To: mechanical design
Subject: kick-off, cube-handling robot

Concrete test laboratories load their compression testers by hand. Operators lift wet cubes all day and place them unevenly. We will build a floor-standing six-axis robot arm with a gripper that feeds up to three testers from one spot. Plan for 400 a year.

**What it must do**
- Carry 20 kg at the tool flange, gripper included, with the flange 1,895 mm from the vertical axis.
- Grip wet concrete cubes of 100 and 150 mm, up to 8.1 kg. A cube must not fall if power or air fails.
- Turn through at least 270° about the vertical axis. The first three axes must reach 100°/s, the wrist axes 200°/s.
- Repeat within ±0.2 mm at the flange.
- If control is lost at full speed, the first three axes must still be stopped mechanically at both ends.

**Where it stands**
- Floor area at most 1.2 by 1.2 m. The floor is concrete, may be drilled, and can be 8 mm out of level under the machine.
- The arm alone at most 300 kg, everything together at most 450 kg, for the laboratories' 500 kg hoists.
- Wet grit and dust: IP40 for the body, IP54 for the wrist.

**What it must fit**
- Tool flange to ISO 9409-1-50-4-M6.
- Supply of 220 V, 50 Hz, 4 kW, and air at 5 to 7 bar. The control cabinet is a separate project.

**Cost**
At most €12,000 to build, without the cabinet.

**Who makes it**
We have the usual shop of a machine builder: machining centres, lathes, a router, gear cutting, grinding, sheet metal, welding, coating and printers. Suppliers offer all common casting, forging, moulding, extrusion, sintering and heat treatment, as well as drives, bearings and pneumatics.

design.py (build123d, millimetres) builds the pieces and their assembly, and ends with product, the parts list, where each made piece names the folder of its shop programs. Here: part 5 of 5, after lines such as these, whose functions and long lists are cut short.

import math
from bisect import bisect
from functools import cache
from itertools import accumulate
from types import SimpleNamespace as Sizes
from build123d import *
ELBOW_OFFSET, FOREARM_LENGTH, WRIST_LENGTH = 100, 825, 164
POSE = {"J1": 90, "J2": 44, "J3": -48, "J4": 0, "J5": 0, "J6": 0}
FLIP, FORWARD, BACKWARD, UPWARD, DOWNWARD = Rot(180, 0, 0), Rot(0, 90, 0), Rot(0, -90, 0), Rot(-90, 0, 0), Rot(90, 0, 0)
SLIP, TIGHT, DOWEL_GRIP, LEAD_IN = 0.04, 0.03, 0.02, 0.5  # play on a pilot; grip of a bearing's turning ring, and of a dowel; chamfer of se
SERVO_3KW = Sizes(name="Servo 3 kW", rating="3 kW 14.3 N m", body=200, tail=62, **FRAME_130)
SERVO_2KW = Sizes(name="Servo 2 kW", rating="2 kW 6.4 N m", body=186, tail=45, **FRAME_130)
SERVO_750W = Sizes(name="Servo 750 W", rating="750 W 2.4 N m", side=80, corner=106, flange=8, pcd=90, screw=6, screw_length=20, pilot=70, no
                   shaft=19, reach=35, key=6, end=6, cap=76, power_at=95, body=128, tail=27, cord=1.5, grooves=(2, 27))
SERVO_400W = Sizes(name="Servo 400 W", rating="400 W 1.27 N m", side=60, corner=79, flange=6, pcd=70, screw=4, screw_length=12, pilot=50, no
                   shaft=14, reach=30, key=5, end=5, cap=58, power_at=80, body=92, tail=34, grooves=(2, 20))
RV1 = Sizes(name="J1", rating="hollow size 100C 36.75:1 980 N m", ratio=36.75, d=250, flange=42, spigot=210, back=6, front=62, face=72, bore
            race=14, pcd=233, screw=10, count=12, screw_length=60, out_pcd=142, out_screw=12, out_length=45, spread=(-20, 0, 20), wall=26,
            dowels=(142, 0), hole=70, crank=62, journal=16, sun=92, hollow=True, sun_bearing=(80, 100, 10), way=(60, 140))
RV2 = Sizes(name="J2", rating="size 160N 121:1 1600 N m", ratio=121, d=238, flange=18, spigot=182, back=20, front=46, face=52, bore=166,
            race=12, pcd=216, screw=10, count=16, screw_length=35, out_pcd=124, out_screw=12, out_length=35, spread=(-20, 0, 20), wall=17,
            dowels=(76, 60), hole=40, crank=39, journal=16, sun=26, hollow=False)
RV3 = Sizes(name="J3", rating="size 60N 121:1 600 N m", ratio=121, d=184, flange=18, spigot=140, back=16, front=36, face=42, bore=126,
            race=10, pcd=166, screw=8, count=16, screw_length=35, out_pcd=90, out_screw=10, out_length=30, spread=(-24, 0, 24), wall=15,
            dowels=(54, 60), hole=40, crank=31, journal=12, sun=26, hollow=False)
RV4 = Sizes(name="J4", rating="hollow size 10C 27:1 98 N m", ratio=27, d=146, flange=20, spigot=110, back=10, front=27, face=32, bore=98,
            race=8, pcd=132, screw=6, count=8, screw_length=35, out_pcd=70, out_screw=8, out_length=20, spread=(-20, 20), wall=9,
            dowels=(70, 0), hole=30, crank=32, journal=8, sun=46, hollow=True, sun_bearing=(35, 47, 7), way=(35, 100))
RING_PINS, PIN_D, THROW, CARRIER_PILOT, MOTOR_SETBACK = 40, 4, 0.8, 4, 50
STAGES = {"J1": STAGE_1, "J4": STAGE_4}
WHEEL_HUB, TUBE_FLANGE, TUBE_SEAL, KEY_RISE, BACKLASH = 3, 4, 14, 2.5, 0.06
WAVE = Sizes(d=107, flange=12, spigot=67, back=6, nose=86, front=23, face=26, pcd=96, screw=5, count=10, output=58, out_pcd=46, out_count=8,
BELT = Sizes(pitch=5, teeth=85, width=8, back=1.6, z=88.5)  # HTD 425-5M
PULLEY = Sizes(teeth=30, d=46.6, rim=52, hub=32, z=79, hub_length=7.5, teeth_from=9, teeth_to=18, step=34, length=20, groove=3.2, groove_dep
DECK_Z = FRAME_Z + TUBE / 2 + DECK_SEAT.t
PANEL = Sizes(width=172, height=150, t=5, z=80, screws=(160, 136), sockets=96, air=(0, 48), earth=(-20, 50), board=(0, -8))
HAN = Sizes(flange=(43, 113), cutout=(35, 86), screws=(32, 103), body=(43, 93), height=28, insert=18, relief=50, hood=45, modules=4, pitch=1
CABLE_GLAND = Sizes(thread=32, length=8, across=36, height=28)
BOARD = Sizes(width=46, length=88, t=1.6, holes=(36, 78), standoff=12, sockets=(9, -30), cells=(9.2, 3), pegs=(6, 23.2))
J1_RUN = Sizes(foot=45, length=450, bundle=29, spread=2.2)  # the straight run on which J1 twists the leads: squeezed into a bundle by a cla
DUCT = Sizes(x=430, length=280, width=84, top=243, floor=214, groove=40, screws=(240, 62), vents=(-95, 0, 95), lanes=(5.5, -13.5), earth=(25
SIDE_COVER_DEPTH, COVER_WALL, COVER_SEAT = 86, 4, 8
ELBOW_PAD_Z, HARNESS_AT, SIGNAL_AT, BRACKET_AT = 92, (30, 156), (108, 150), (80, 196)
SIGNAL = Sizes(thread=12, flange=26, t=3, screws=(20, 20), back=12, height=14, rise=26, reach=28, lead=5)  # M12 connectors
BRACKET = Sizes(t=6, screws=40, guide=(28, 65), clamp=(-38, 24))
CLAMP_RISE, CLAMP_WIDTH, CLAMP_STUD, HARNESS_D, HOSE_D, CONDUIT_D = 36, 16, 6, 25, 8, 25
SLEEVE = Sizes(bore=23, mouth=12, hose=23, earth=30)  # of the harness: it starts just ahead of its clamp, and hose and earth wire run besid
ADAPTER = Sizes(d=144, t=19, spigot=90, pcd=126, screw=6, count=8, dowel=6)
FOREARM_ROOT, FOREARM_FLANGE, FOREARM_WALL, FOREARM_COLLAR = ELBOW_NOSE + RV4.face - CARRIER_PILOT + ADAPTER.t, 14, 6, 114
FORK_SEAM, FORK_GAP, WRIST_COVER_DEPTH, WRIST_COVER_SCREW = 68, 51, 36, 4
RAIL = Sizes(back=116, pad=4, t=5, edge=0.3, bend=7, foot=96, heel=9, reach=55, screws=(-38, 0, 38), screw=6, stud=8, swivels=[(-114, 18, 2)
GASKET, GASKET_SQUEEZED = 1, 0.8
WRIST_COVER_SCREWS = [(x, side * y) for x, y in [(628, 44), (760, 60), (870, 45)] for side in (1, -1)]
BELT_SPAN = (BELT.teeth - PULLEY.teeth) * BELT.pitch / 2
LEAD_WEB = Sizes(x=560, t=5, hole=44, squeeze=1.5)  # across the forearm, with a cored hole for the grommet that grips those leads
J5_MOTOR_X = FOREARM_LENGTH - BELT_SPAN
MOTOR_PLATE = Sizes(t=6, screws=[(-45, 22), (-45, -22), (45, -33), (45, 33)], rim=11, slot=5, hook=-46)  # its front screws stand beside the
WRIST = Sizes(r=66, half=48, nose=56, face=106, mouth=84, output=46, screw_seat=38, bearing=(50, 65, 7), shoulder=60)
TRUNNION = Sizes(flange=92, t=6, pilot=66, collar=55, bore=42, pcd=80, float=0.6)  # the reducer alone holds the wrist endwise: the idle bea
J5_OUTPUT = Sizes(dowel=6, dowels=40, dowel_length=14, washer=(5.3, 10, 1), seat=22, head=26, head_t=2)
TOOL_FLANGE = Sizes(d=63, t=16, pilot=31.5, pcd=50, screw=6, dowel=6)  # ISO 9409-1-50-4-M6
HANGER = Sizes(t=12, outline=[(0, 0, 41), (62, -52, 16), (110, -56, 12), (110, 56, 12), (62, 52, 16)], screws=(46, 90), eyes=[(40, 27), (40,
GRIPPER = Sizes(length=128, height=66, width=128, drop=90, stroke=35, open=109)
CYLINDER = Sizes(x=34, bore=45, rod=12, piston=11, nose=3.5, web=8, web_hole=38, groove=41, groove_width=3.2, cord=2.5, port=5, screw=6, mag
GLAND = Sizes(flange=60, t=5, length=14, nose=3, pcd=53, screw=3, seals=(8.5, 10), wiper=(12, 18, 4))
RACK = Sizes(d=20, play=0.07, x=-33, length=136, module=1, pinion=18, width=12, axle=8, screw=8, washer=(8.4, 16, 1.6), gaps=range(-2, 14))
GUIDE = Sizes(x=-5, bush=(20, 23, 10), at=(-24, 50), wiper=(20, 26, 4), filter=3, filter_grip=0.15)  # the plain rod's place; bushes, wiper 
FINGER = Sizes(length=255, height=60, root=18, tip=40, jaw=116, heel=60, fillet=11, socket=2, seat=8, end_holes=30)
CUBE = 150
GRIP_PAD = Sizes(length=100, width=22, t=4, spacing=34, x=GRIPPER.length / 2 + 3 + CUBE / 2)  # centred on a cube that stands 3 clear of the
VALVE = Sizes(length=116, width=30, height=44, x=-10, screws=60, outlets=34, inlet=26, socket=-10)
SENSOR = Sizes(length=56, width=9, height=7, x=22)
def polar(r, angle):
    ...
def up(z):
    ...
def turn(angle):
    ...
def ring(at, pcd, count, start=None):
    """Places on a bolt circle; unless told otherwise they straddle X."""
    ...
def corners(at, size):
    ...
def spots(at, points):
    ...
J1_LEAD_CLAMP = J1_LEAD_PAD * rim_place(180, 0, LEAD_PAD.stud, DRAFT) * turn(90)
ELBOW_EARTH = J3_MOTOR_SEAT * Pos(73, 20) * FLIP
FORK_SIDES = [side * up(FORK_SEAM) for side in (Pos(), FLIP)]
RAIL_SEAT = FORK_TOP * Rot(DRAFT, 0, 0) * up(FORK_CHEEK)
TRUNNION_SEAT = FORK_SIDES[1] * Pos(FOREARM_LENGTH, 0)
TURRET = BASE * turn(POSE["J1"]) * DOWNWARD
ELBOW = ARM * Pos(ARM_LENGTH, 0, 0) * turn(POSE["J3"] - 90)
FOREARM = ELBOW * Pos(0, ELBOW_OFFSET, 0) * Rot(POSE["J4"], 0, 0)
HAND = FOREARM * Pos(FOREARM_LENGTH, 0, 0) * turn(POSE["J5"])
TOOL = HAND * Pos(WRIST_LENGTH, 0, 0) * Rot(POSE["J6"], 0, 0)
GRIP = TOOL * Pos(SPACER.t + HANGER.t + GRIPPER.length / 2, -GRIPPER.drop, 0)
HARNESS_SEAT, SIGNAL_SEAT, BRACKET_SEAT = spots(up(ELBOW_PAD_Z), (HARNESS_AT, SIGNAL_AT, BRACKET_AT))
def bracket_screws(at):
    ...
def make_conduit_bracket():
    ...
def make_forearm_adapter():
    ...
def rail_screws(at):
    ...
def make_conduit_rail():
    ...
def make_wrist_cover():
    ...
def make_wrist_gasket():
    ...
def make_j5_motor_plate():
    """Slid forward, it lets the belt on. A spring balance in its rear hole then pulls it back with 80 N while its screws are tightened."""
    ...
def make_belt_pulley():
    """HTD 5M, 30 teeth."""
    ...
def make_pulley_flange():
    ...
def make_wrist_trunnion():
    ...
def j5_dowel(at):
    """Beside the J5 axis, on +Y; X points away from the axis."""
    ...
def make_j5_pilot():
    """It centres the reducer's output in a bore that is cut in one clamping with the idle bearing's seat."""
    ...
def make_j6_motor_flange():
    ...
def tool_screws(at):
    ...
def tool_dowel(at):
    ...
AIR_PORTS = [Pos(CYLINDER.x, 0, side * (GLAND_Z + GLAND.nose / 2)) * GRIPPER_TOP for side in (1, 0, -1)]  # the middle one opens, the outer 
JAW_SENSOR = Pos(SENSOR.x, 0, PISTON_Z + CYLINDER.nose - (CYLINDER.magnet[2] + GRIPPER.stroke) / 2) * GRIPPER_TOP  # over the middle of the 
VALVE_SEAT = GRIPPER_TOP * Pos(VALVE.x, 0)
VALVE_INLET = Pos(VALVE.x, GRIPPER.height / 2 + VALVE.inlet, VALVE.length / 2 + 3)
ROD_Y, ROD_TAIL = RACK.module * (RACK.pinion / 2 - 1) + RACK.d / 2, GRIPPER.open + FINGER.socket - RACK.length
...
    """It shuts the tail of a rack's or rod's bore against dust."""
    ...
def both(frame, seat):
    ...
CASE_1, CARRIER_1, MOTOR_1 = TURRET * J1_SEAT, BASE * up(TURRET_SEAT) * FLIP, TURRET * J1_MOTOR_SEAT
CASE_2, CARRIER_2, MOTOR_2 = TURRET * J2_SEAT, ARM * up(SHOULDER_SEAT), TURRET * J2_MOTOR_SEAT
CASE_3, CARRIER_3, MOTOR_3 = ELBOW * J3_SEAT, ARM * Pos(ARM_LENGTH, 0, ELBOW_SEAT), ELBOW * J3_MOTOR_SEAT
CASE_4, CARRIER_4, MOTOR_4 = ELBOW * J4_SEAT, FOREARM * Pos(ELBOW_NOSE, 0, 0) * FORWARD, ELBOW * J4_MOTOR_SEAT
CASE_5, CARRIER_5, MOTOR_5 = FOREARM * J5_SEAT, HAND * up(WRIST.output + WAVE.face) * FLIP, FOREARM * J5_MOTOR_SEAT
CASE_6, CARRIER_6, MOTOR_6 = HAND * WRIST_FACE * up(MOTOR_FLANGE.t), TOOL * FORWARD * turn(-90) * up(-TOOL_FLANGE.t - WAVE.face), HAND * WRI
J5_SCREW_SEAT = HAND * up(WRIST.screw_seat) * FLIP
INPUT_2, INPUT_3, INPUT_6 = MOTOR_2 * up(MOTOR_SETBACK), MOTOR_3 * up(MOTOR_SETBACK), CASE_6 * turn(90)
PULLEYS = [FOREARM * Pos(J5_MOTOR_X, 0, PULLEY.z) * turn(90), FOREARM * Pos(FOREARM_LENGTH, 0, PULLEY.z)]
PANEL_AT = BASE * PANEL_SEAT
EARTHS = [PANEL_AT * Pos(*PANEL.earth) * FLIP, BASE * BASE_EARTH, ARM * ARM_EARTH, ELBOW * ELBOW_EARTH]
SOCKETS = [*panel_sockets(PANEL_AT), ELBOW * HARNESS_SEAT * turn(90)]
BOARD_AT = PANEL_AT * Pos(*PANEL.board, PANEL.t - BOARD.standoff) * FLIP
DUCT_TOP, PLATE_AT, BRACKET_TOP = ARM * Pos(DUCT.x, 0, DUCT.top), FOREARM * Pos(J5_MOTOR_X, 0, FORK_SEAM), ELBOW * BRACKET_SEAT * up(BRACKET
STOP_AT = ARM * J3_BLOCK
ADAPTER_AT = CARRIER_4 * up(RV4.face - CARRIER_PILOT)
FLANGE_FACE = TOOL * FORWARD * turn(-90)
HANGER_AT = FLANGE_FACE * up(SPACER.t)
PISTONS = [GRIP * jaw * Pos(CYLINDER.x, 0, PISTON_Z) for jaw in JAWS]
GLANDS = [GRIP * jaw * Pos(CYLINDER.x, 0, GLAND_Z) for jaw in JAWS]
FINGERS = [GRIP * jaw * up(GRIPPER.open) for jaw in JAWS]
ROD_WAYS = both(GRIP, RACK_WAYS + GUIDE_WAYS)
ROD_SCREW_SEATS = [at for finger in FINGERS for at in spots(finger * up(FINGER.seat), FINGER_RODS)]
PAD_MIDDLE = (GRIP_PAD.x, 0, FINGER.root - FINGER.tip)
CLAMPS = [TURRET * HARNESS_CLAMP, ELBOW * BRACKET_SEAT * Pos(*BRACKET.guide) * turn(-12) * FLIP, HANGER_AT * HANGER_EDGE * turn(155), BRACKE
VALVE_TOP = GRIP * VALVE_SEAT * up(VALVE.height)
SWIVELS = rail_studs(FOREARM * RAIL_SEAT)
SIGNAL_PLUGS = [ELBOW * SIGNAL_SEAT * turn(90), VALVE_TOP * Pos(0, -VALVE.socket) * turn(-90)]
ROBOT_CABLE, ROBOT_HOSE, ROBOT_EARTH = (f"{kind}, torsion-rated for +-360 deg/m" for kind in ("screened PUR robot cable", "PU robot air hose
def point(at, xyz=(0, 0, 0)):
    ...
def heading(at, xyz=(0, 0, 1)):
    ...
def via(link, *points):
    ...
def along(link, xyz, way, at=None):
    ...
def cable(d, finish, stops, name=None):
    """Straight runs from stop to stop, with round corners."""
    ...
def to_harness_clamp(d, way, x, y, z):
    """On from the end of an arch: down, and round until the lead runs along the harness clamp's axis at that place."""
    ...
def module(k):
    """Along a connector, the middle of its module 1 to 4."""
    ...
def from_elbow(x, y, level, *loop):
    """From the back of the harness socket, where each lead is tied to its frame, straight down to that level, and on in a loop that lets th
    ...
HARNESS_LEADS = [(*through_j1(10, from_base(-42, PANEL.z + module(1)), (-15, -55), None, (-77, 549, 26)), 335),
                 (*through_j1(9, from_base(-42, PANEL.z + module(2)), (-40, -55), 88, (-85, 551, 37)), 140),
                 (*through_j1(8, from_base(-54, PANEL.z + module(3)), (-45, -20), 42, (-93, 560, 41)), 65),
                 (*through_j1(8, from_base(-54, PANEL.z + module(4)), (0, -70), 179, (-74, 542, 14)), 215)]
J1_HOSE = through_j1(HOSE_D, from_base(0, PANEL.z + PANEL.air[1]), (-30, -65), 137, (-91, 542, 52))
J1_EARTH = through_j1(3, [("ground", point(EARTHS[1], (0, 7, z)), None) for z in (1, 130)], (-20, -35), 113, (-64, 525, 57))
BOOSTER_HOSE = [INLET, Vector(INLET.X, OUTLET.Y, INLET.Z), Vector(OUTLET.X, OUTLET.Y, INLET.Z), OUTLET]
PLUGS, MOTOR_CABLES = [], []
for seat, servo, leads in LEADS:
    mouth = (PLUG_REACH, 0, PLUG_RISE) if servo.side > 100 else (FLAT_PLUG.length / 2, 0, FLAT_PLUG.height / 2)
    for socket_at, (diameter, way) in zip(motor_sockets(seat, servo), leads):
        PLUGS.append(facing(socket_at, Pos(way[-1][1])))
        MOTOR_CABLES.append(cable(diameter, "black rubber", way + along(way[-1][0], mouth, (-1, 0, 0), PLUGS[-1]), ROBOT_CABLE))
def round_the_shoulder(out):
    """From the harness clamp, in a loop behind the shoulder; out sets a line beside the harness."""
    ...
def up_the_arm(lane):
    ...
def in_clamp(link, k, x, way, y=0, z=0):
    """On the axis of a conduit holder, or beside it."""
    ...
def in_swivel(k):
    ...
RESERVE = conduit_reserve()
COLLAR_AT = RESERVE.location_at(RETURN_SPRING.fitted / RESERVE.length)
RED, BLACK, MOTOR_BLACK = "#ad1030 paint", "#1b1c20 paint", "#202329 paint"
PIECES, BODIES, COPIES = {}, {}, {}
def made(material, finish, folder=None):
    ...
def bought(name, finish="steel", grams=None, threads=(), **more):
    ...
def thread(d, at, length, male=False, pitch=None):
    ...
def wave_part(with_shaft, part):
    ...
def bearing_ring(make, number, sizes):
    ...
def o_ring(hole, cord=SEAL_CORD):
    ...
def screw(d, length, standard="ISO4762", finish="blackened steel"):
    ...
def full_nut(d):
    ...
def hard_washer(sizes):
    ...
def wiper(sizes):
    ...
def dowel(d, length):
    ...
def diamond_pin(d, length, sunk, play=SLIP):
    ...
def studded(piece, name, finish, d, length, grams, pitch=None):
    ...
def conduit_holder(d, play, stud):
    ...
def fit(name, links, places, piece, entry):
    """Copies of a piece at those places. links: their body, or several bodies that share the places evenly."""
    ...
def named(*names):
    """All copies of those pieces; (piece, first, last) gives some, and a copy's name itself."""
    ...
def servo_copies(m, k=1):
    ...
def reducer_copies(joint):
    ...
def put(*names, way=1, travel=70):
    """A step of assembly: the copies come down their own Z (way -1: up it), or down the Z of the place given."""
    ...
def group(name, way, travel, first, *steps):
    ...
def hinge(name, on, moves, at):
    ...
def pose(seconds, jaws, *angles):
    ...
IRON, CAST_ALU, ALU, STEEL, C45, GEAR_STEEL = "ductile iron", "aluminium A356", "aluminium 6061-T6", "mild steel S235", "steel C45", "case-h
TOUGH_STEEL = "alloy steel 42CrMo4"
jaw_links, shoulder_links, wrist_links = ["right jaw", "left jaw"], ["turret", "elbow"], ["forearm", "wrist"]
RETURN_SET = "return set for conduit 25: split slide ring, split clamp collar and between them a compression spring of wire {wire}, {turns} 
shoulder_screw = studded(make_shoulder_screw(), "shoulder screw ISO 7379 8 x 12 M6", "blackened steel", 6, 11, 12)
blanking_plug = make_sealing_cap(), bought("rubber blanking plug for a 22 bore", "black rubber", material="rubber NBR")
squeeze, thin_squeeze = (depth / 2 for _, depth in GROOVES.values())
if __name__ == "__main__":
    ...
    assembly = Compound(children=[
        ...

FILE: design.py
        *fit("Signal socket", "elbow", [ELBOW * SIGNAL_SEAT], make_signal_socket(), bought("keyed flange socket M12, 5 poles", "chrome", 25, [thread(SIGNAL.thread, up(SIGNAL.height), 10, True, 1)])),  # Signal socket
        *fit("Signal socket screw", "elbow", corners(ELBOW * SIGNAL_SEAT * up(SIGNAL.t), SIGNAL.screws), *screw(3, 10)),  # Signal socket screw
        *fit("Signal plug", ["elbow", "tool"], SIGNAL_PLUGS, make_signal_plug(), bought("keyed angled plug M12, 5 poles", "black plastic", 15, [thread(SIGNAL.thread, up(SIGNAL.height), 8, pitch=1)])),  # Signal plug
        *fit("Harness clamp", "turret", CLAMPS[:1], *conduit_holder(HARNESS_D, 0, 9)),  # Harness clamp
        *fit("J1 lead clamp", "turret", [TURRET * J1_LEAD_CLAMP], *studded(make_conduit_clamp(J1_RUN.bundle, 0, 9), "rubber-lined split cable clamp for 28 to 32 on a steel stud M6", "black plastic", CLAMP_STUD, 9, 40)),  # J1 lead clamp
        *fit("Conduit guide", "elbow", CLAMPS[1:2], *studded(make_conduit_guide(), RETURN_SET, "black plastic", CLAMP_STUD, BRACKET.t, 35)),  # Conduit guide
        *fit("Conduit clamp", ["tool", "elbow"], CLAMPS[2:], *conduit_holder(CONDUIT_D, 0, 9)),  # Conduit clamp
        *fit("Conduit spring", "elbow", [ELBOW], make_return_spring(ELBOW.inverse() * RESERVE), bought(RETURN_SET, "blackened steel", material="spring steel")),  # Conduit spring
        *fit("Conduit collar", "elbow", [COLLAR_AT], make_conduit_collar(), bought(RETURN_SET, "black plastic", 12)),  # Conduit collar
        *fit("Conduit rail", "forearm", [FOREARM * RAIL_SEAT], make_conduit_rail(), made("aluminium 5052-H32", BLACK)),  # Conduit rail
        *fit("Rail screw", "forearm", rail_screws(FOREARM * RAIL_SEAT * Pos(0, RAIL.t)), *screw(RAIL.screw, 16, "ISO7380")),  # Rail screw
        *fit("Conduit swivel", "forearm", [SWIVELS[1], SWIVELS[0] * turn(180)], *studded(make_conduit_swivel(), "split swivelling slide ring for conduit 25 on a steel stud M8", "black plastic", RAIL.stud, RAIL.t + 9, 45)),  # Conduit swivel
        *fit("Swivel nut", "forearm", [at * FLIP * up(RAIL.t) for at in SWIVELS], *full_nut(RAIL.stud)),  # Swivel nut
        *fit("Conduit bracket", "elbow", [ELBOW * BRACKET_SEAT], make_conduit_bracket(), made(STEEL, BLACK)),  # Conduit bracket
        *fit("Bracket screw", "elbow", bracket_screws(BRACKET_TOP), *screw(6, 16)),  # Bracket screw
        *fit("Forearm adapter", "forearm", [ADAPTER_AT], make_forearm_adapter(), made(C45, RED)),  # Forearm adapter
        *fit("Forearm dowel", "forearm", ring(FOREARM * FORWARD * up(FOREARM_ROOT - 9), ADAPTER.pcd, 1, -90), *dowel(ADAPTER.dowel, 16)),  # Forearm dowel
        *fit("Forearm screw", "forearm", ring(FOREARM * FORWARD * up(FOREARM_ROOT + FOREARM_FLANGE), ADAPTER.pcd, ADAPTER.count), *screw(ADAPTER.screw, 25)),  # Forearm screw
        *fit("J5 circular spline", "forearm", [CASE_5], *wave_part(True, "spline")),  # J5 circular spline
        *fit("J5 main bearing", "forearm", [CASE_5 * up(15)], *wave_part(True, "bearing")),  # J5 main bearing
        *fit("J5 flexspline", "wrist", [CARRIER_5], *wave_part(True, "cup")),  # J5 flexspline
        *fit("J5 wave generator", "J5 input", [CASE_5], *wave_part(True, "cam")),  # J5 wave generator
        *fit("J6 circular spline", "wrist", [CASE_6], *wave_part(False, "spline")),  # J6 circular spline
        *fit("J6 main bearing", "wrist", [CASE_6 * up(15)], *wave_part(False, "bearing")),  # J6 main bearing
        *fit("J6 flexspline", "tool", [CARRIER_6], *wave_part(False, "cup")),  # J6 flexspline
        *fit("J6 wave generator", "J6 rotor", [INPUT_6], *wave_part(False, "cam")),  # J6 wave generator
        *fit("J5 unit screw", "forearm", ring(CASE_5 * FLIP, WAVE.pcd, WAVE.count), *screw(WAVE.screw, 20)),  # J5 unit screw
        *fit("J5 output screw", "wrist", ring(J5_SCREW_SEAT * up(J5_OUTPUT.washer[2]), WAVE.out_pcd, WAVE.out_count), *screw(WAVE.screw, 16)),  # J5 output screw
        *fit("J5 output washer", "wrist", ring(J5_SCREW_SEAT, WAVE.out_pcd, WAVE.out_count), *hard_washer(J5_OUTPUT.washer)),  # J5 output washer
        *fit("J5 diamond pin", "wrist", [j5_dowel(HAND * up(WRIST.screw_seat))], *diamond_pin(J5_OUTPUT.dowel, J5_OUTPUT.dowel_length, WRIST.output - WRIST.screw_seat)),  # J5 diamond pin
        *fit("J5 pilot", "wrist", [J5_SCREW_SEAT * up(J5_OUTPUT.head_t) * FLIP], make_j5_pilot(), made(C45, "blackened steel")),  # J5 pilot
        *fit("J5 motor plate", "forearm", [PLATE_AT], make_j5_motor_plate(), made(STEEL, "zinc steel")),  # J5 motor plate
        *fit("Motor plate screw", "forearm", spots(PLATE_AT * up(MOTOR_PLATE.t), MOTOR_PLATE.screws), *screw(5, 14)),  # Motor plate screw
        *fit("Belt pulley", ["J5 rotor", "J5 input"], PULLEYS, make_belt_pulley(), made(ALU, "aluminium")),  # Belt pulley
        *fit("Pulley flange", ["J5 rotor", "J5 input"], [at * up(PULLEY.teeth_to) for at in PULLEYS], make_pulley_flange(), made(ALU, "aluminium")),  # Pulley flange
        *fit("Pulley set screw", ["J5 rotor", "J5 input"], [at * FORWARD * Pos(-PULLEY.hub_length / 2, 0, SERVO_400W.shaft / 2 + KEY_RISE + 6) for at in PULLEYS], *screw(4, 6, "ISO4026")),  # Pulley set screw
        *fit("Toothed belt", "forearm", [FOREARM * Pos(FOREARM_LENGTH - BELT_SPAN / 2, 0, BELT.z)], make_belt(), bought("toothed belt HTD 425-5M-8", "black rubber", material="rubber CR")),  # Toothed belt
        *fit("Wrist trunnion", "forearm", [FOREARM * TRUNNION_SEAT * up(TRUNNION.t) * FLIP], make_wrist_trunnion(), made(C45, "blackened steel")),  # Wrist trunnion
        *fit("Trunnion screw", "forearm", ring(FOREARM * TRUNNION_SEAT * up(TRUNNION.t), TRUNNION.pcd, 4), *screw(5, 16)),  # Trunnion screw
        *fit("J5 bearing inner ring", "forearm", [HAND * up(-WRIST.half)], *bearing_ring(make_inner_ring, "6810-2RS", WRIST.bearing)),  # J5 bearing inner ring
        *fit("J5 bearing outer ring", "wrist", [HAND * up(-WRIST.half)], *bearing_ring(make_outer_ring, "6810-2RS", WRIST.bearing)),  # J5 bearing outer ring
        *fit("Wrist gasket", "forearm", both(FOREARM, FORK_SIDES), make_wrist_gasket(), made("rubber NBR", "black rubber")),  # Wrist gasket
        *fit("Wrist cover", "forearm", [FOREARM * side * up(GASKET_SQUEEZED) for side in FORK_SIDES], make_wrist_cover(), made(CAST_ALU, BLACK)),  # Wrist cover
        *fit("Wrist cover screw", "forearm", [at for side in FORK_SIDES for at in spots(FOREARM * side * up(GASKET_SQUEEZED + COVER_SEAT), WRIST_COVER_SCREWS)], *screw(WRIST_COVER_SCREW, 16)),  # Wrist cover screw
        *fit("J6 motor flange", "wrist", [MOTOR_6 * turn(-90)], make_j6_motor_flange(), made(ALU, RED)),  # J6 motor flange
        *fit("J6 case O-ring", "wrist", [CASE_6 * up(squeeze)], *o_ring(WAVE.spigot + 4)),  # J6 case O-ring
        *fit("J6 input screw", "J6 rotor", [INPUT_6 * up(3)], *screw(SERVO_400W.end, 16)),  # J6 input screw
        *fit("J6 unit screw", "wrist", ring(CASE_6 * up(WAVE.flange), WAVE.pcd, WAVE.count), *screw(WAVE.screw, 40, finish="zinc steel")),  # J6 unit screw
        *fit("Tool flange screw", "tool", ring(FLANGE_FACE * up(-TOOL_FLANGE.t / 2), WAVE.out_pcd, WAVE.out_count), *screw(WAVE.screw, 16)),  # Tool flange screw
        *fit("Gripper spacer", "tool", [FLANGE_FACE * up(-CARRIER_PILOT)], make_gripper_spacer(), made(ALU, "aluminium")),  # Gripper spacer
        *fit("Gripper hanger", "tool", [HANGER_AT], make_gripper_hanger(), made(ALU, "aluminium")),  # Gripper hanger
        *fit("Tool dowel", "tool", tool_dowel(FLANGE_FACE * up(-7)), *dowel(TOOL_FLANGE.dowel, 40)),  # Tool dowel
        *fit("Tool screw", "tool", tool_screws(HANGER_AT * up(HANGER.t)), *screw(TOOL_FLANGE.screw, 50)),  # Tool screw
        *fit("Hanger screw", "tool", hanger_screws(HANGER_AT * FLIP), *screw(TOOL_FLANGE.screw, 25)),  # Hanger screw

        *fit("Gripper body", "tool", [GRIP], make_gripper_body(), made(ALU, "aluminium")),  # Gripper body
        *fit("Piston", jaw_links, PISTONS, make_piston(), made("stainless steel 303", "stainless steel")),  # Piston
        *fit("Piston seal", jaw_links, [at * up(CYLINDER.nose + CYLINDER.piston / 2) for at in PISTONS], *o_ring(CYLINDER.groove - 0.5, CYLINDER.cord)),  # Piston seal
        *fit("Piston magnet", "right jaw", [PISTONS[0] * up(CYLINDER.nose - CYLINDER.magnet[2])], make_ring(*CYLINDER.magnet), bought("ring magnet NdFeB 35 x 20 x 3", "chrome", 15)),  # Piston magnet
        *fit("Rod gland", "tool", GLANDS, make_rod_gland(), made("brass C360", "brass")),  # Rod gland
        *fit("Gland seal", "tool", [at * up(GLAND.seals[0]) for at in GLANDS], *o_ring(CYLINDER.groove - 0.5, CYLINDER.cord)),  # Gland seal
        *fit("Rod seal", "tool", [at * up(GLAND.seals[1]) for at in GLANDS], *o_ring(11.5)),  # Rod seal
        *fit("Rod wiper", "tool", [at * up(GLAND.length + GLAND.t - GLAND.wiper[2]) for at in GLANDS], *wiper(GLAND.wiper)),  # Rod wiper
        *fit("Gland screw", "tool", [at for gland in GLANDS for at in ring(gland * up(GLAND.length + GLAND.t), GLAND.pcd, 4)], *screw(GLAND.screw, 12)),  # Gland screw
        *fit("Rack", jaw_links, [GRIP * at * up(ROD_TAIL) for at in RACK_WAYS], make_rack(), made(TOUGH_STEEL, "steel")),  # Rack
        *fit("Guide rod", jaw_links, [GRIP * at * up(ROD_TAIL) for at in GUIDE_WAYS], make_guide_rod(), made(TOUGH_STEEL, "steel")),  # Guide rod
        *fit("Rack bush", "tool", [at * up(z) for at in ROD_WAYS for z in GUIDE.at], make_ring(GUIDE.bush[0], GUIDE.bush[1] + TIGHT, GUIDE.bush[2]), bought("wrapped bronze bush {} x {} x {}".format(*GUIDE.bush), "bronze", material="phosphor bronze")),  # Rack bush
        *fit("Rack wiper", "tool", [at * up(GRIPPER.width / 2 - GUIDE.wiper[2]) for at in ROD_WAYS], *wiper(GUIDE.wiper)),  # Rack wiper
        *fit("Breather", "tool", [at * up(-GRIPPER.width / 2) for at in ROD_WAYS], make_breather(), bought("sintered filter disc 23 x 3", "bronze", material="sintered bronze")),  # Breather
        *fit("Jaw pinion", "jaw pinion", [GRIP * PINION_AXIS * up(0.1 - RACK.width / 2)], make_jaw_pinion(), made(TOUGH_STEEL, "steel")),  # Jaw pinion
        *fit("Pinion axle", "tool", [GRIP * PINION_AXIS * up(-RACK.width / 2)], *shoulder_screw),  # Pinion axle
        *fit("Pinion cap", "tool", [GRIP * GRIPPER_BACK], *blanking_plug),  # Pinion cap
        *fit("Finger", jaw_links, FINGERS, make_finger(), made(ALU, "aluminium")),  # Finger
        *fit("Finger screw", jaw_links, [at * Pos(CYLINDER.x, 0) for at in FINGERS], *shoulder_screw),  # Finger screw
        *fit("Rack washer", jaw_links, ROD_SCREW_SEATS, *hard_washer(RACK.washer)),  # Rack washer
        *fit("Rack screw", jaw_links, [at * up(RACK.washer[2]) for at in ROD_SCREW_SEATS], *screw(RACK.screw, 20)),  # Rack screw
        *fit("Grip pad", jaw_links, [at * Pos(*PAD_MIDDLE) * Pos(0, side * GRIP_PAD.spacing / 2) * FLIP for at in FINGERS for side in (1, -1)], make_grip_pad(), made("rubber NBR", "#c9d0d4 rubber")),  # Grip pad
        *fit("Air fitting", "tool", both(GRIP, AIR_PORTS), *studded(make_air_fitting(CYLINDER.port, 5), "push-in fitting M5 for 4 mm hose", "chrome", CYLINDER.port, 5, 5)),  # Air fitting
        *fit("Gripper valve", "tool", [GRIP * VALVE_SEAT], make_valve(), bought("5/2 solenoid valve unit 24 V 2 W for 8 bar with check valves, pressure switch and sensor input", "#2a2c30 paint", 300, [thread(SIGNAL.thread, Pos(0, -VALVE.socket, VALVE.height + SIGNAL.height), 10, True, 1)])),  # Gripper valve
        *fit("Valve screw", "tool", valve_screws(VALVE_TOP), *screw(4, 50)),  # Valve screw
        *fit("Jaw sensor", "tool", [GRIP * JAW_SENSOR], make_jaw_sensor(), bought("magnetic position sensor 24 V, 0 to 10 V over 50 mm", "black plastic", 12)),  # Jaw sensor
        *fit("Sensor screw", "tool", sensor_screws(GRIP * JAW_SENSOR * up(SENSOR.height)), *screw(3, 12)),  # Sensor screw
    ])

    def motor_steps(joint, m, k, at, *fittings):
        return [*group(f"{joint} motor", at * FLIP, 320, servo_copies(m, k), *fittings), put(f"{joint} motor screw", travel=320)]

    def hollow_steps(joint):
        """The bearing is pressed on while the sun shaft stands alone on the anvil; the shaft then slides into the reducer."""
        case, sun = COPIES[f"{joint} reducer case-1"], f"{joint} sun shaft-1"
        return [put(f"{joint} lip seal", travel=120), put(f"{joint} case O-ring"),
                *group(f"{joint} reducer", case, 200, [copy for copy in reducer_copies(joint) if copy != sun],
                       *group(f"{joint} sun", case * FLIP, 70, [sun], put(f"{joint} centre gear", way=-1), put(f"{joint} bearing outer ring", f"{joint} bearing inner ring", way=-1))),
                put(f"{joint} case screw"), *group(f"{joint} tube", case, 200, [f"{joint} cable tube"], put(f"{joint} tube O-ring", travel=170)), put(f"{joint} tube screw")]

    def reducer_steps(joint):
        return [put(f"{joint} case O-ring"), put(*reducer_copies(joint), travel=160), put(f"{joint} case screw")]

    def each(name, **how):
        return [put(copy, **how) for copy in named(name)]

    def jaw_steps(k):
        return [*group(f"piston {k}", PISTONS[k - 1], 120, [f"Piston-{k}"], put(f"Piston seal-{k}", way=-1), *each(f"Piston magnet-{k}", way=-1)),
                *group(f"gland {k}", GLANDS[k - 1], 120, [f"Rod gland-{k}"], put(f"Gland seal-{k}", way=-1), put(f"Rod seal-{k}"), put(f"Rod wiper-{k}")),
                put(("Gland screw", 4 * k - 3, 4 * k)), put(f"Rack-{k}", f"Guide rod-{k}", travel=160)]

    def finger_steps(k):
        pair = (2 * k - 1, 2 * k)
        return [*group(f"finger {k}", FINGERS[k - 1], 60, [f"Finger-{k}"], put(("Grip pad", *pair))), put(("Rack washer", *pair)), put(("Rack screw", *pair)), put(f"Finger screw-{k}")]

    def drive(joint, m, k, rated, peak, speed):
        return {"joint": joint, "by": [f"{m.name} stator-{k}", f"{m.name} rotor-{k}"], "rated": rated, "peak": peak, "speed": speed, "brake": True}

    def reduces(follows, joint, ratio, *between):
        return {"follows": follows, "drive": joint, "ratio": ratio, "between": [f"{joint} {part}-1" for part in between], "unit": True}

    RACK_RATE = math.radians(RACK.module * RACK.pinion / 2)  # mm a degree
    ON_CUBE = CUBE / 2 - (GRIPPER.open + FINGER.root - FINGER.tip - GRIP_PAD.t)  # each jaw's travel onto a cube
    product = {
        "name": "Six-axis industrial robot with cube gripper",
        "yearly": 400,
        "pieces": PIECES,
        "bodies": BODIES,
        "joins": [
            # MAG welds
            *[[f"Frame rail-{k + 1}", f"Frame rail-{(k + 1) % 4 + 1}", "weld"] for k in range(4)],
            *[[f"Frame beam-{k}", other, "weld"] for k in (1, 2) for other in ("Frame rail-1", "Frame rail-3", f"Frame tie-{k}", "Deck plate-1")],
            ["Frame tie-1", "Frame rail-4", "weld"], ["Frame tie-2", "Frame rail-2", "weld"],
            *[[f"Foot pad-{k}", f"Frame rail-{k}", "weld"] for k in (1, 2, 3, 4)],
            # Clinched standoffs, dowels, bushes and seals
            *[[copy, "Connector plate-1", "press"] for copy in named("Standoff")],
            *[[copy, host, "press"] for name, host in (("Base dowel", "Deck plate-1"), ("Base diamond pin", "Deck plate-1"), ("J1 diamond pin", "Base-1"), ("J2 diamond pin", "Lower arm-1"), ("J3 diamond pin", "Lower arm-1"),
                                                       ("J4 diamond pin", "Forearm adapter-1"), ("Forearm dowel", "Forearm adapter-1"), ("Tool dowel", "Gripper spacer-1"),
                                                       ("Hub plug", "Lower arm-1"), ("Stop post dowel", "Base-1"), ("Stop block dowel", "Lower arm-1"), ("J1 buffer", "Stop pin-1"),
                                                       ("Rack bush", "Gripper body-1"), ("Rack wiper", "Gripper body-1"), ("Breather", "Gripper body-1"),
                                                       ("J4 grommet", "J4 cable tube-1"), ("Lead grommet", "Forearm-1"), ("J5 pilot", "Wrist body-1"), ("J5 diamond pin", "Wrist body-1")) for copy in named(name)],
            ["J1 lip seal-1", "Turret-1", "press"], ["J4 lip seal-1", "Elbow housing-1", "press"], ["Elbow plug-1", "Elbow housing-1", "press"],
            *[[f"Rod wiper-{k}", f"Rod gland-{k}", "press"] for k in (1, 2)],
            # Of each bearing the ring that turns under its load is pressed, and the other slides
            *[[f"{joint} bearing inner ring-1", f"{joint} sun shaft-1", "press"] for joint in STAGES],
            ["J5 bearing outer ring-1", "Wrist body-1", "press"],
            *[[f"Pulley flange-{k}", f"Belt pulley-{k}", "press"] for k in (1, 2)],
            *[[f"{plug}-{n + 1}", f"{m.name} {part}-{k}", "press"] for n, (m, k) in enumerate(((SERVO_750W, 1), (SERVO_400W, 1), (SERVO_400W, 2)))
              for plug, part in (("Flat plug", "frame"), ("Flat encoder plug", "encoder"))],
            ["Piston magnet-1", "Piston-1", "glue"], ["Pinion cap-1", "Gripper body-1", "press"], ["J1 grommet-1", "J1 cable tube-1", "press"],
            *[[f"Grip pad-{k + 1}", f"Finger-{k // 2 + 1}", "glue"] for k in range(4)],
            *[[f"Conduit {holder}-1", "Conduit spring-1", "clamp"] for holder in ("guide", "collar")],  # their halves close on its end turns
        ],
        # The ranges are the controller's, which also keeps the tool clear of the platform; the buffers stand 2 degrees beyond them on J1 and J3, and 3 on J2
        "joints": [
            hinge("J1", "ground", "turret", CASE_1 * FLIP), hinge("J2", "turret", "lower arm", CASE_2), hinge("J3", "lower arm", "elbow", CASE_3),
            hinge("J4", "elbow", "forearm", CASE_4), hinge("J5", "forearm", "wrist", HAND), hinge("J6", "wrist", "tool", CASE_6),
            hinge("J1 sun", "turret", "J1 sun", CASE_1 * FLIP), hinge("J1 rotor", "turret", "J1 rotor", MOTOR_1 * FLIP),
            hinge("J2 rotor", "turret", "J2 rotor", MOTOR_2), hinge("J3 rotor", "elbow", "J3 rotor", MOTOR_3),
            hinge("J4 sun", "elbow", "J4 sun", CASE_4), hinge("J4 rotor", "elbow", "J4 rotor", MOTOR_4),
            hinge("J5 input", "forearm", "J5 input", PULLEYS[1]), hinge("J5 rotor", "forearm", "J5 rotor", PULLEYS[0]), hinge("J6 rotor", "wrist", "J6 rotor", MOTOR_6),
            {"name": "jaws", "type": "slide", "on": "tool", "moves": "right jaw", "at": point(GLANDS[0]), "axis": heading(GLANDS[0]), "range": [-GRIPPER.stroke, 0]},
            hinge("jaw pinion", "tool", "jaw pinion", GRIP * PINION_AXIS * FLIP),
            {"name": "left jaw", "type": "slide", "on": "tool", "moves": "left jaw", "at": point(GLANDS[1]), "axis": heading(GLANDS[1]), "range": [-GRIPPER.stroke, 0]},
        ],
        "stops": [{"joint": joint, "at": at, "between": [f"Piston-{k}", other]} for k, joint in ((1, "jaws"), (2, "left jaw"))
                  for at, other in ((0, f"Rod gland-{k}"), (-GRIPPER.stroke, "Gripper body-1"))],
        "couples": [
            reduces("J1 sun", "J1", -RV1.ratio, "sun shaft", "crankshaft"), reduces("J2 rotor", "J2", RV2.ratio, "input gear", "crankshaft"),
            reduces("J3 rotor", "J3", -RV3.ratio, "input gear", "crankshaft"), reduces("J4 sun", "J4", RV4.ratio, "sun shaft", "crankshaft"),
            reduces("J5 input", "J5", -80, "wave generator", "flexspline"), reduces("J6 rotor", "J6", -50, "wave generator", "flexspline"),
            *[{"follows": f"{joint} rotor", "drive": f"{joint} sun", "ratio": -stage.wheel / stage.pinion, "between": [f"{joint} pinion-1", f"{joint} centre gear-1"]}
              for joint, stage in STAGES.items()],
            {"follows": "J5 rotor", "drive": "J5 input", "between": ["Belt pulley-1", "Belt pulley-2"], "belt": "Toothed belt-1"},
            {"follows": "jaw pinion", "drive": "jaws", "ratio": 1 / RACK_RATE, "between": ["Jaw pinion-1", "Rack-1"]},
            {"follows": "left jaw", "drive": "jaw pinion", "ratio": RACK_RATE, "between": ["Rack-2", "Jaw pinion-1"]},
        ],
        # Rated: the motor's torque through its gearing at 80 to 85%, or the reducer's rating if that is less. The jaws: two pistons at the booster's 8 bar.
        # After the friction of guides and seals each finger presses with 830 N, so a wet 8.1 kg cube (friction 0.3) slips at 500 N.
        # The controller's 5 m/s2 ask 120 N of that, and a stop on the brakes alone, at 18 m/s2, 225 N.
        "drives": [drive("J1", SERVO_2KW, 1, 820, 2450, 110), drive("J2", SERVO_3KW, 1, 1400, 4000, 146), drive("J3", SERVO_2KW, 2, 600, 1500, 134),
                   drive("J4", SERVO_750W, 1, 98, 245, 273), drive("J5", SERVO_400W, 1, 63, 137, 240), drive("J6", SERVO_400W, 2, 51, 127, 375),
                   {"joint": "jaws", "by": ["Gripper body-1", "Piston-1"], "rated": 2360, "peak": 2360, "speed": 100}],
        "tools": [{"on": "Tool flange-1", "at": point(TOOL), "payload_kg": 20}],
        # Rails, all from the control cabinet (220 V, 50 Hz, 4 kW; 25 A breaker, 6 A fuse on 24 V), whose two-channel stop circuit ramps the drives down and then opens their contactors and the brake relays:
        #   motor phases, 220 V, from servo drives 1 to 6, rated (peak) A: J1 and J3 9 (27), J2 14 (40), J4 4 (12), J5 and J6 2.6 (8)
        #   brakes, 24 V, from brake relays 1 to 6, in each motor's power lead: J1 to J3 0.9 A, J4 0.5 A, J5 and J6 0.3 A
        #   encoders, 5 V, 0.15 A each, from their drives; 3.6 V, under 1 mA, from the battery board while the cabinet is off
        #   gripper, 24 V, 0.2 A, with its supply and output behind a 2 A fuse of their own for the 4 A M12 plugs, in one five-core lead: 24 V, 0 V, the valve on output 1 (without current it grips), the pressure switch on input 1,
        #   and the jaw sensor on analogue input 1, which tells open (0 mm) from cube gripped (8) and cube missed (35)
        # One base connector carries the four leads of J1 and J2. The other carries the harness, 53 cores for J3 to J6 and the gripper, to a third on the elbow.
        # The harness is four cables, one to a module, which share a sleeve from the harness clamp on.
        # A connector has four modules. On the base each of the four leads has its own. On the elbow they are: 1 the power of J3 and J4 (12 cores), 2 their encoders and the gripper (17),
        # 3 both leads of J6 (12), 4 both of J5 (12). A module and its leads are one finished, screened loom, which is changed alone. It goes in through the socket's opening with its
        # motor plugs first: the wrist's are 18 across, and pass the J4 tube one by one before the split grommets go in.
        "cables": [
            *MOTOR_CABLES,
            *[cable(d, "black rubber", to_harness_clamp(d, way, SLEEVE.mouth, *place) + in_clamp("turret", 0, SLEEVE.mouth, -1, *place), ROBOT_CABLE)
              for d, way, angle in HARNESS_LEADS for place in [polar((SLEEVE.bore - d) / 2, angle)]],
            cable(HARNESS_D, "black rubber", in_clamp("turret", 0, SLEEVE.mouth, -1) + round_the_shoulder(0) + up_the_arm(DUCT.lanes[0])
                  + along("elbow", (-24, 80, 280), (0.3, 1, 0)) + along("elbow", (0, 0, HAN.height + HAN.hood + CABLE_GLAND.height), (0, 0, -1), SOCKETS[2])
                  + along("elbow", (0, 0, HAN.height + HAN.hood - 12), (0, 0, -1), SOCKETS[2])),
            # Across J3 the hose arches beside the harness, clear of the hub cover and with slack for the joint's whole range
            cable(HOSE_D, "black rubber", to_harness_clamp(*J1_HOSE, 0, 0, SLEEVE.hose) + round_the_shoulder(SLEEVE.hose) + up_the_arm(DUCT.lanes[1])
                  + along("elbow", (10, 70, 290), (0.5, 1, 0.2)) + along("elbow", (110, 180, 220), (0.2, 0.6, -1)) + in_clamp("elbow", 3, 12, -1, 0, 4), ROBOT_HOSE),
            # The conduit slides in the elbow's ring and in two swivels on the forearm, which keep it off the cover and out of the fork. Behind the elbow its loop gives up to 420 against the spring;
            # J4 and J5 at their ends, with the half turn of J6 either way that gives the gripper every attitude, take 400 at most. A whole turn winds it on the spacer, and takes 280 by itself.
            cable(CONDUIT_D, "black plastic", in_clamp("elbow", 3, 12, -1) + [("elbow", RESERVE @ (k / 16), -(RESERVE % (k / 16))) for k in range(16, -1, -1)]
                  + in_clamp("elbow", 1, CLAMP_WIDTH / 2, 1) + along("elbow", (290, 184, 72), (1, -0.3, 0)) + along("forearm", (500, 72, 72), (1, 0, 0.05))
                  + in_swivel(0) + along("forearm", (810, 90, 78), (1, 0, 0)) + in_swivel(1) + in_clamp("tool", 2, -12, 1) + in_clamp("tool", 2, 12, 1)),
            # The hose and the gripper's lead run on through the conduit. The check valves sit on the gripper, so it keeps its hold if the hose fails
            cable(SIGNAL.lead, "grey rubber", from_elbow(module(2), 10, 39, (0, 134, 31), (57, 102, 23), (77, 118, 46), (*SIGNAL_AT, 66), (*SIGNAL_AT, ELBOW_PAD_Z - SIGNAL.back))),
            cable(SIGNAL.lead, "grey rubber", along("elbow", (SIGNAL.reach, 0, SIGNAL.rise), (1, 0, 0), SIGNAL_PLUGS[0]) + in_clamp("elbow", 3, 12, -1, 0, -5)),
            cable(SIGNAL.lead, "grey rubber", in_clamp("tool", 2, 12, 1, 5) + along("tool", (-14, 82, 70), (0.7, 0.2, -0.7))
                  + along("tool", (SIGNAL.reach, 0, SIGNAL.rise), (-1, 0, 0), SIGNAL_PLUGS[1])),
            cable(HOSE_D, "black rubber", in_clamp("tool", 2, 12, 1, -4) + along("tool", (-34, 70, 90), (1, -0.45, 0)) + along("tool", (0, 0, 0), (0, 0, -1), GRIP * VALVE_INLET)),
            *[cable(4, "black rubber", via("tool", outlet.position, point(port, (0, 0, VALVE.outlets)), point(port, (0, 0, 15)))) for outlet, port in zip(valve_outlets(), AIR_PORTS)],
            cable(HOSE_D, "black rubber", [("ground", p, None) for p in BOOSTER_HOSE]),
            cable(3, "grey rubber", via("tool", *[point(JAW_SENSOR, p) for p in ((0, 0, SENSOR.height), (0, 0, 22), (VALVE.x + VALVE.width / 2 - SENSOR.x, 0, 22))])),  # three cores
            *[cable(HARNESS_D, "black rubber", along("ground", (x, 0, PANEL.t + HAN.height + HAN.hood - 12), (0, 0, 1), PANEL_AT) + along("ground", (x, 0, 115), (0, 0, 1), PANEL_AT)
                    + along("ground", (x + 30, -62, 290), (0.2, -0.6, 1), PANEL_AT) + along("ground", (x + 120, HARNESS_D / 2 - DECK_Z - PANEL.z, 560), (0.6, 0, 1), PANEL_AT))
              for x in (-PANEL.sockets / 2, PANEL.sockets / 2)],
            *[cable(1.6, finish, [("ground", point(BOARD_AT * Pos(side * BOARD.sockets[0], BOARD.sockets[1]), (side * x, 0, z)), None)
                                  for x, z in ((pin, BOARD.t), (pin, 26 - pin), (29 - pin, 26 - pin), (29 - pin, HAN.insert - BOARD.standoff))])
              for side in (1, -1) for pin, finish in ((-1.25, "red rubber"), (1.25, "black rubber"))],
            # Protective earth: from the connector to the plate's stud, on to the base's own, beside the harness to the lower arm's, and from the harness socket to the elbow's.
            # Turret, forearm and wrist are earthed through the leads and bare flanges of their motors
            cable(3, "#7fae2a rubber", [("ground", point(PANEL_AT, p), None) for p in ((-27, 50, -1), (-27, 50, -34), (-38, 24, -34), (-38, 24, PANEL.t - HAN.insert))]),
            cable(3, "#7fae2a rubber", [("ground", point(at, p), None) for at, p in ((PANEL_AT, (-13, 50, -1)), (PANEL_AT, (-13, 50, -60)), (EARTHS[1], (7, 0, 90)), (EARTHS[1], (7, 0, 1)))]),
            cable(3, "#7fae2a rubber", to_harness_clamp(*J1_EARTH, 0, 0, SLEEVE.earth) + round_the_shoulder(SLEEVE.earth)
                  + along("lower arm", (-75, -12, 6), (1, 0.2, 0), EARTHS[2]) + along("lower arm", (-5, 0, 2), (1, 0, -0.5), EARTHS[2]), ROBOT_EARTH),
            cable(3, "#7fae2a rubber", from_elbow(-40, 12, 36, (-51, 147, 14), *[point(ELBOW_EARTH, (7, 0, z)) for z in (32, 1)])),
        ],
        "order": [
            {"put": ["Frame rail-1"]}, put("Frame beam", travel=100), put("Frame rail-3", travel=100), put("Frame tie", travel=100),
            put("Frame rail-2", "Frame rail-4", travel=100), put("Foot pad", way=-1), put("Deck plate"),
            *[step for k in (1, 2, 3, 4) for step in group(f"foot {k}", FLIP, 60, [f"Levelling foot-{k}", f"Foot spindle-{k}"], put(f"Lock nut-{k}"))],
            # The anchors are set to a template, and the platform is lowered over them. Washers, nuts and the spanner come from the side
            put("Floor anchor", way=-1, travel=30),
            *[put(copy, travel=[(0, 0, rise), (0, 60 * (-1) ** k, 0)]) for name, rise in (("Anchor washer", 14), ("Anchor nut", 12)) for k, copy in enumerate(named(name))],
            *group("J1", Pos(), 100, ["Turret"], *hollow_steps("J1"), put("Stop pin"), put("Stop pin screw"), put("J1 buffer"), put("Eyebolt"),
                   *group("base", FLIP, 120, ["Base"], put("J1 diamond pin"), put("Stop post dowel"), put("Stop post"), put("Stop post screw"), *each("Post buffer", travel=30),
                          put("Earth lug-2"), put("Earth screw-2"), put("J1 outlet O-ring", way=-1), put("Grease plug-1")),
                   put("J1 carrier screw", travel=220)),
            put("Base dowel"), put("Base diamond pin"), put("Base washer"), put("Base bolt"), put("J1 grommet", travel=30), put("J1 lead clamp", travel=20),
            *motor_steps("J1", SERVO_2KW, 1, MOTOR_1, put("Motor O-ring-1"), put("J1 pinion"), put("End washer-1"), put("Pinion screw-1")),
            *reducer_steps("J2"), put("J2 carrier O-ring"), put("Grease nipple-2"), put("Harness clamp", travel=20),
            put("Buffer block", "Rear buffer block"), put(("J2 block screw", 1, 2)), put(("J2 block screw", 3, 4)), put("Buffer", travel=30), put("Rear buffer", travel=40),
            *group("lower arm", CASE_2, 120, ["Lower arm"], put("J2 diamond pin"), put("J3 diamond pin"), put("Hub plug", way=-1), put("Stop dog"), put("Stop dog screw"), put("Earth lug-3"), put("Earth screw-3"),
                   put("Stop block dowel"), *group("stop block", STOP_AT, 70, ["Stop block"], *each("Stop pad"), *each("Stop pad screw")), put("J3 block screw")),
            put("J2 carrier washer"), put("J2 carrier screw"),
            *motor_steps("J2", SERVO_3KW, 1, MOTOR_2, put("Motor O-ring-2"), put("J2 input gear"), put("J2 input screw")),
            *group("elbow", CASE_3 * FLIP, 120, ["Elbow housing"], *reducer_steps("J3"), put("J3 carrier O-ring"), *hollow_steps("J4"), *each("J4 grommet", travel=30),
                   put("J3 stop dog"), put("J3 dog screw"), put("Earth lug-4"), put("Earth screw-4"),
                   put("Grease nipple-3"), put("Grease nipple-4"), put("Signal socket"), put("Signal socket screw"),
                   *group("bracket", BRACKET_TOP * UPWARD, 100, ["Conduit bracket"], put("Conduit guide", "Conduit spring", "Conduit collar", travel=20)), put("Bracket screw"), put("Conduit clamp-2")),
            put("J3 carrier washer"), put("J3 carrier screw"),
            *motor_steps("J4", SERVO_750W, 1, MOTOR_4, put("J4 motor O-ring"), put("J4 pinion"), put("End washer-2"), put("Pinion screw-2"), put("Flat plug-1", "Flat encoder plug-1")),
            *motor_steps("J3", SERVO_2KW, 2, MOTOR_3, put("Motor O-ring-3"), put("J3 input gear"), put("J3 input screw"), put("Angled plug-3", "Angled encoder plug-3")),
            put("Harness socket", "Harness plug"), put("Harness socket screw", travel=100), put("Cable gland-3"),
            *group("adapter", ADAPTER_AT, 70, ["Forearm adapter"], put("J4 diamond pin"), put("Forearm dowel"), put("J4 outlet O-ring", way=-1), put("Grease plug-5")),
            put("J4 carrier screw"), put("Forearm", way=CASE_4),
            *[put(copy, travel=[(0, 0, 30), (*polar(60, 360 * (k + 0.5) / ADAPTER.count), 0)]) for k, copy in enumerate(named("Forearm screw"))],
            put("Lead grommet", way=FOREARM, travel=[(J5_MOTOR_X - LEAD_WEB.x, 0, 0), (0, 0, -120)]),
            *group("wrist", CASE_6, 180, ["Wrist body"], put("J5 pilot", way=-1, travel=120)), put(*reducer_copies("J5"), way=-1), put("J5 unit screw"),
            put("J5 diamond pin", way=-1, travel=140), put("J5 output washer", travel=140), put("J5 output screw", travel=140),
            put("J5 bearing outer ring", "J5 bearing inner ring", way=-1), put("Wrist trunnion", way=-1), put("Trunnion screw"),
            *group("J5 motor", PLATE_AT, 180, servo_copies(SERVO_400W, 1), put("J5 motor plate"), put("J5 motor screw", travel=150), put("Flat plug-2", "Flat encoder plug-2")),
            *group("belt drive", PLATE_AT, 50, ["Belt pulley"], put("Pulley flange"), {"put": ["Toothed belt-1"], "in_place": "wound"}), *each("Pulley set screw"),
            put("Motor plate screw"),  # with the belt under tension
            *group("J6", CASE_6, 200, servo_copies(SERVO_400W, 2), put("J6 motor flange"), put("J6 motor screw", travel=150), put("Flat plug-3", "Flat encoder plug-3"), put("J6 wave generator"),
                   put("J6 input screw"), put("J6 case O-ring"), put("J6 circular spline", "J6 main bearing", "J6 flexspline")),
            put("J6 unit screw"), put("Tool flange"), put("Tool flange screw"), *group("spacer", FLANGE_FACE, 60, ["Gripper spacer"], put("Tool dowel", way=-1)),
            *group("gripper", FLANGE_FACE, 80, ["Gripper body"], *each("Rack bush", travel=110), *each("Rack wiper"), *each("Breather", way=-1),
                   *jaw_steps(1), *jaw_steps(2), put("Jaw pinion"), put("Pinion axle"), put("Pinion cap"),
                   *finger_steps(1), *finger_steps(2),
                   put("Air fitting"), put("Jaw sensor"), put("Sensor screw"), put("Gripper hanger", way=-1), put("Hanger screw"), put("Conduit clamp-1")),
            put("Tool screw"), put("Gripper valve"), put("Valve screw"),
            *[put(f"Angled plug-{k}", f"Angled encoder plug-{k}", travel=14) for k in (1, 2)], *each("Signal plug", travel=20),
            *[put(copy, travel=30) for copy in named("Grease nipple-1", ("Grease plug", 2, 4))],
            *group("connector plate", PANEL_AT, 100, ["Connector plate"], put("Standoff", way=-1), put("Base socket-1", "Base plug-1"), put("Base socket-2", "Base plug-2"),
                   put("Base socket screw"), put(("Cable gland", 1, 2)), put("Air inlet"), put("Air inlet nut"), put("Earth lug-1"), put("Earth screw-1"), put("Battery board"), put("Board screw")),
            put("Connector plate screw"), put("Pressure booster"), put("Booster screw"), put("Duct grommet"), put("Shoulder hub cover", "Elbow hub cover", "Cable cover"), put("Arm cover screw"),
            put("Elbow cover", way=-1, travel=120), put("Elbow cover screw"), put("Rear hatch"), put("Hatch screw"), put("Elbow plug", travel=20),
            *each("Wrist gasket"), *each("Wrist cover"), put(("Wrist cover screw", 1, 6)), put(("Wrist cover screw", 7, 12)),
            *group("conduit rail", FOREARM * RAIL_SEAT * UPWARD, 100, ["Conduit rail"], put("Conduit swivel"), put("Swivel nut")), put("Rail screw"),
        ],
        "show": [pose(1.4, 0, 115, -38, -22, 0, -30, 0), pose(0.4, ON_CUBE, 115, -38, -22, 0, -30, 0), pose(1.3, ON_CUBE, 40, 20, -25, -70, -45, -90),
                 pose(1.3, ON_CUBE, -45, 10, -35, 0, 25, 0), pose(0.8, ON_CUBE, -45, -20, -1, 0, 21, 0), pose(0.3, 0, -45, -20, -1, 0, 21, 0),
                 pose(1.6, 0, *POSE.values())],
        "mounted": named("Levelling foot", "Floor anchor"),
        "stands": False,
        # IP40 is the body's. The wrist is IP54: the faces of its drives and trunnion that have no ring get liquid gasket, which is not drawn
        "spec": {"grams": 377000, "volts": 220, "watts": 4000, "ip": 40, "mates": [["Tool flange-1", "PCD 50"]],
                 "loads": [{"on": "Tool flange-1", "newtons": 200, "way": [0, 0, -1], "at": point(TOOL)}, {"in": "Gripper body-1", "bar": 8},
                           *[{"on": f"Finger-{k + 1}", "newtons": 850, "way": heading(at), "at": point(at, PAD_MIDDLE)} for k, at in enumerate(FINGERS)]],
                 "flows": [{"of": "air", "bar": 8, "in": point(GRIP * at, (0, 0, 13)), "out": point(GRIP * at, (0, 0, CYLINDER.bore / 2 - 1.5 - GRIPPER.height / 2)), "bore": 2} for at in AIR_PORTS]},
    }
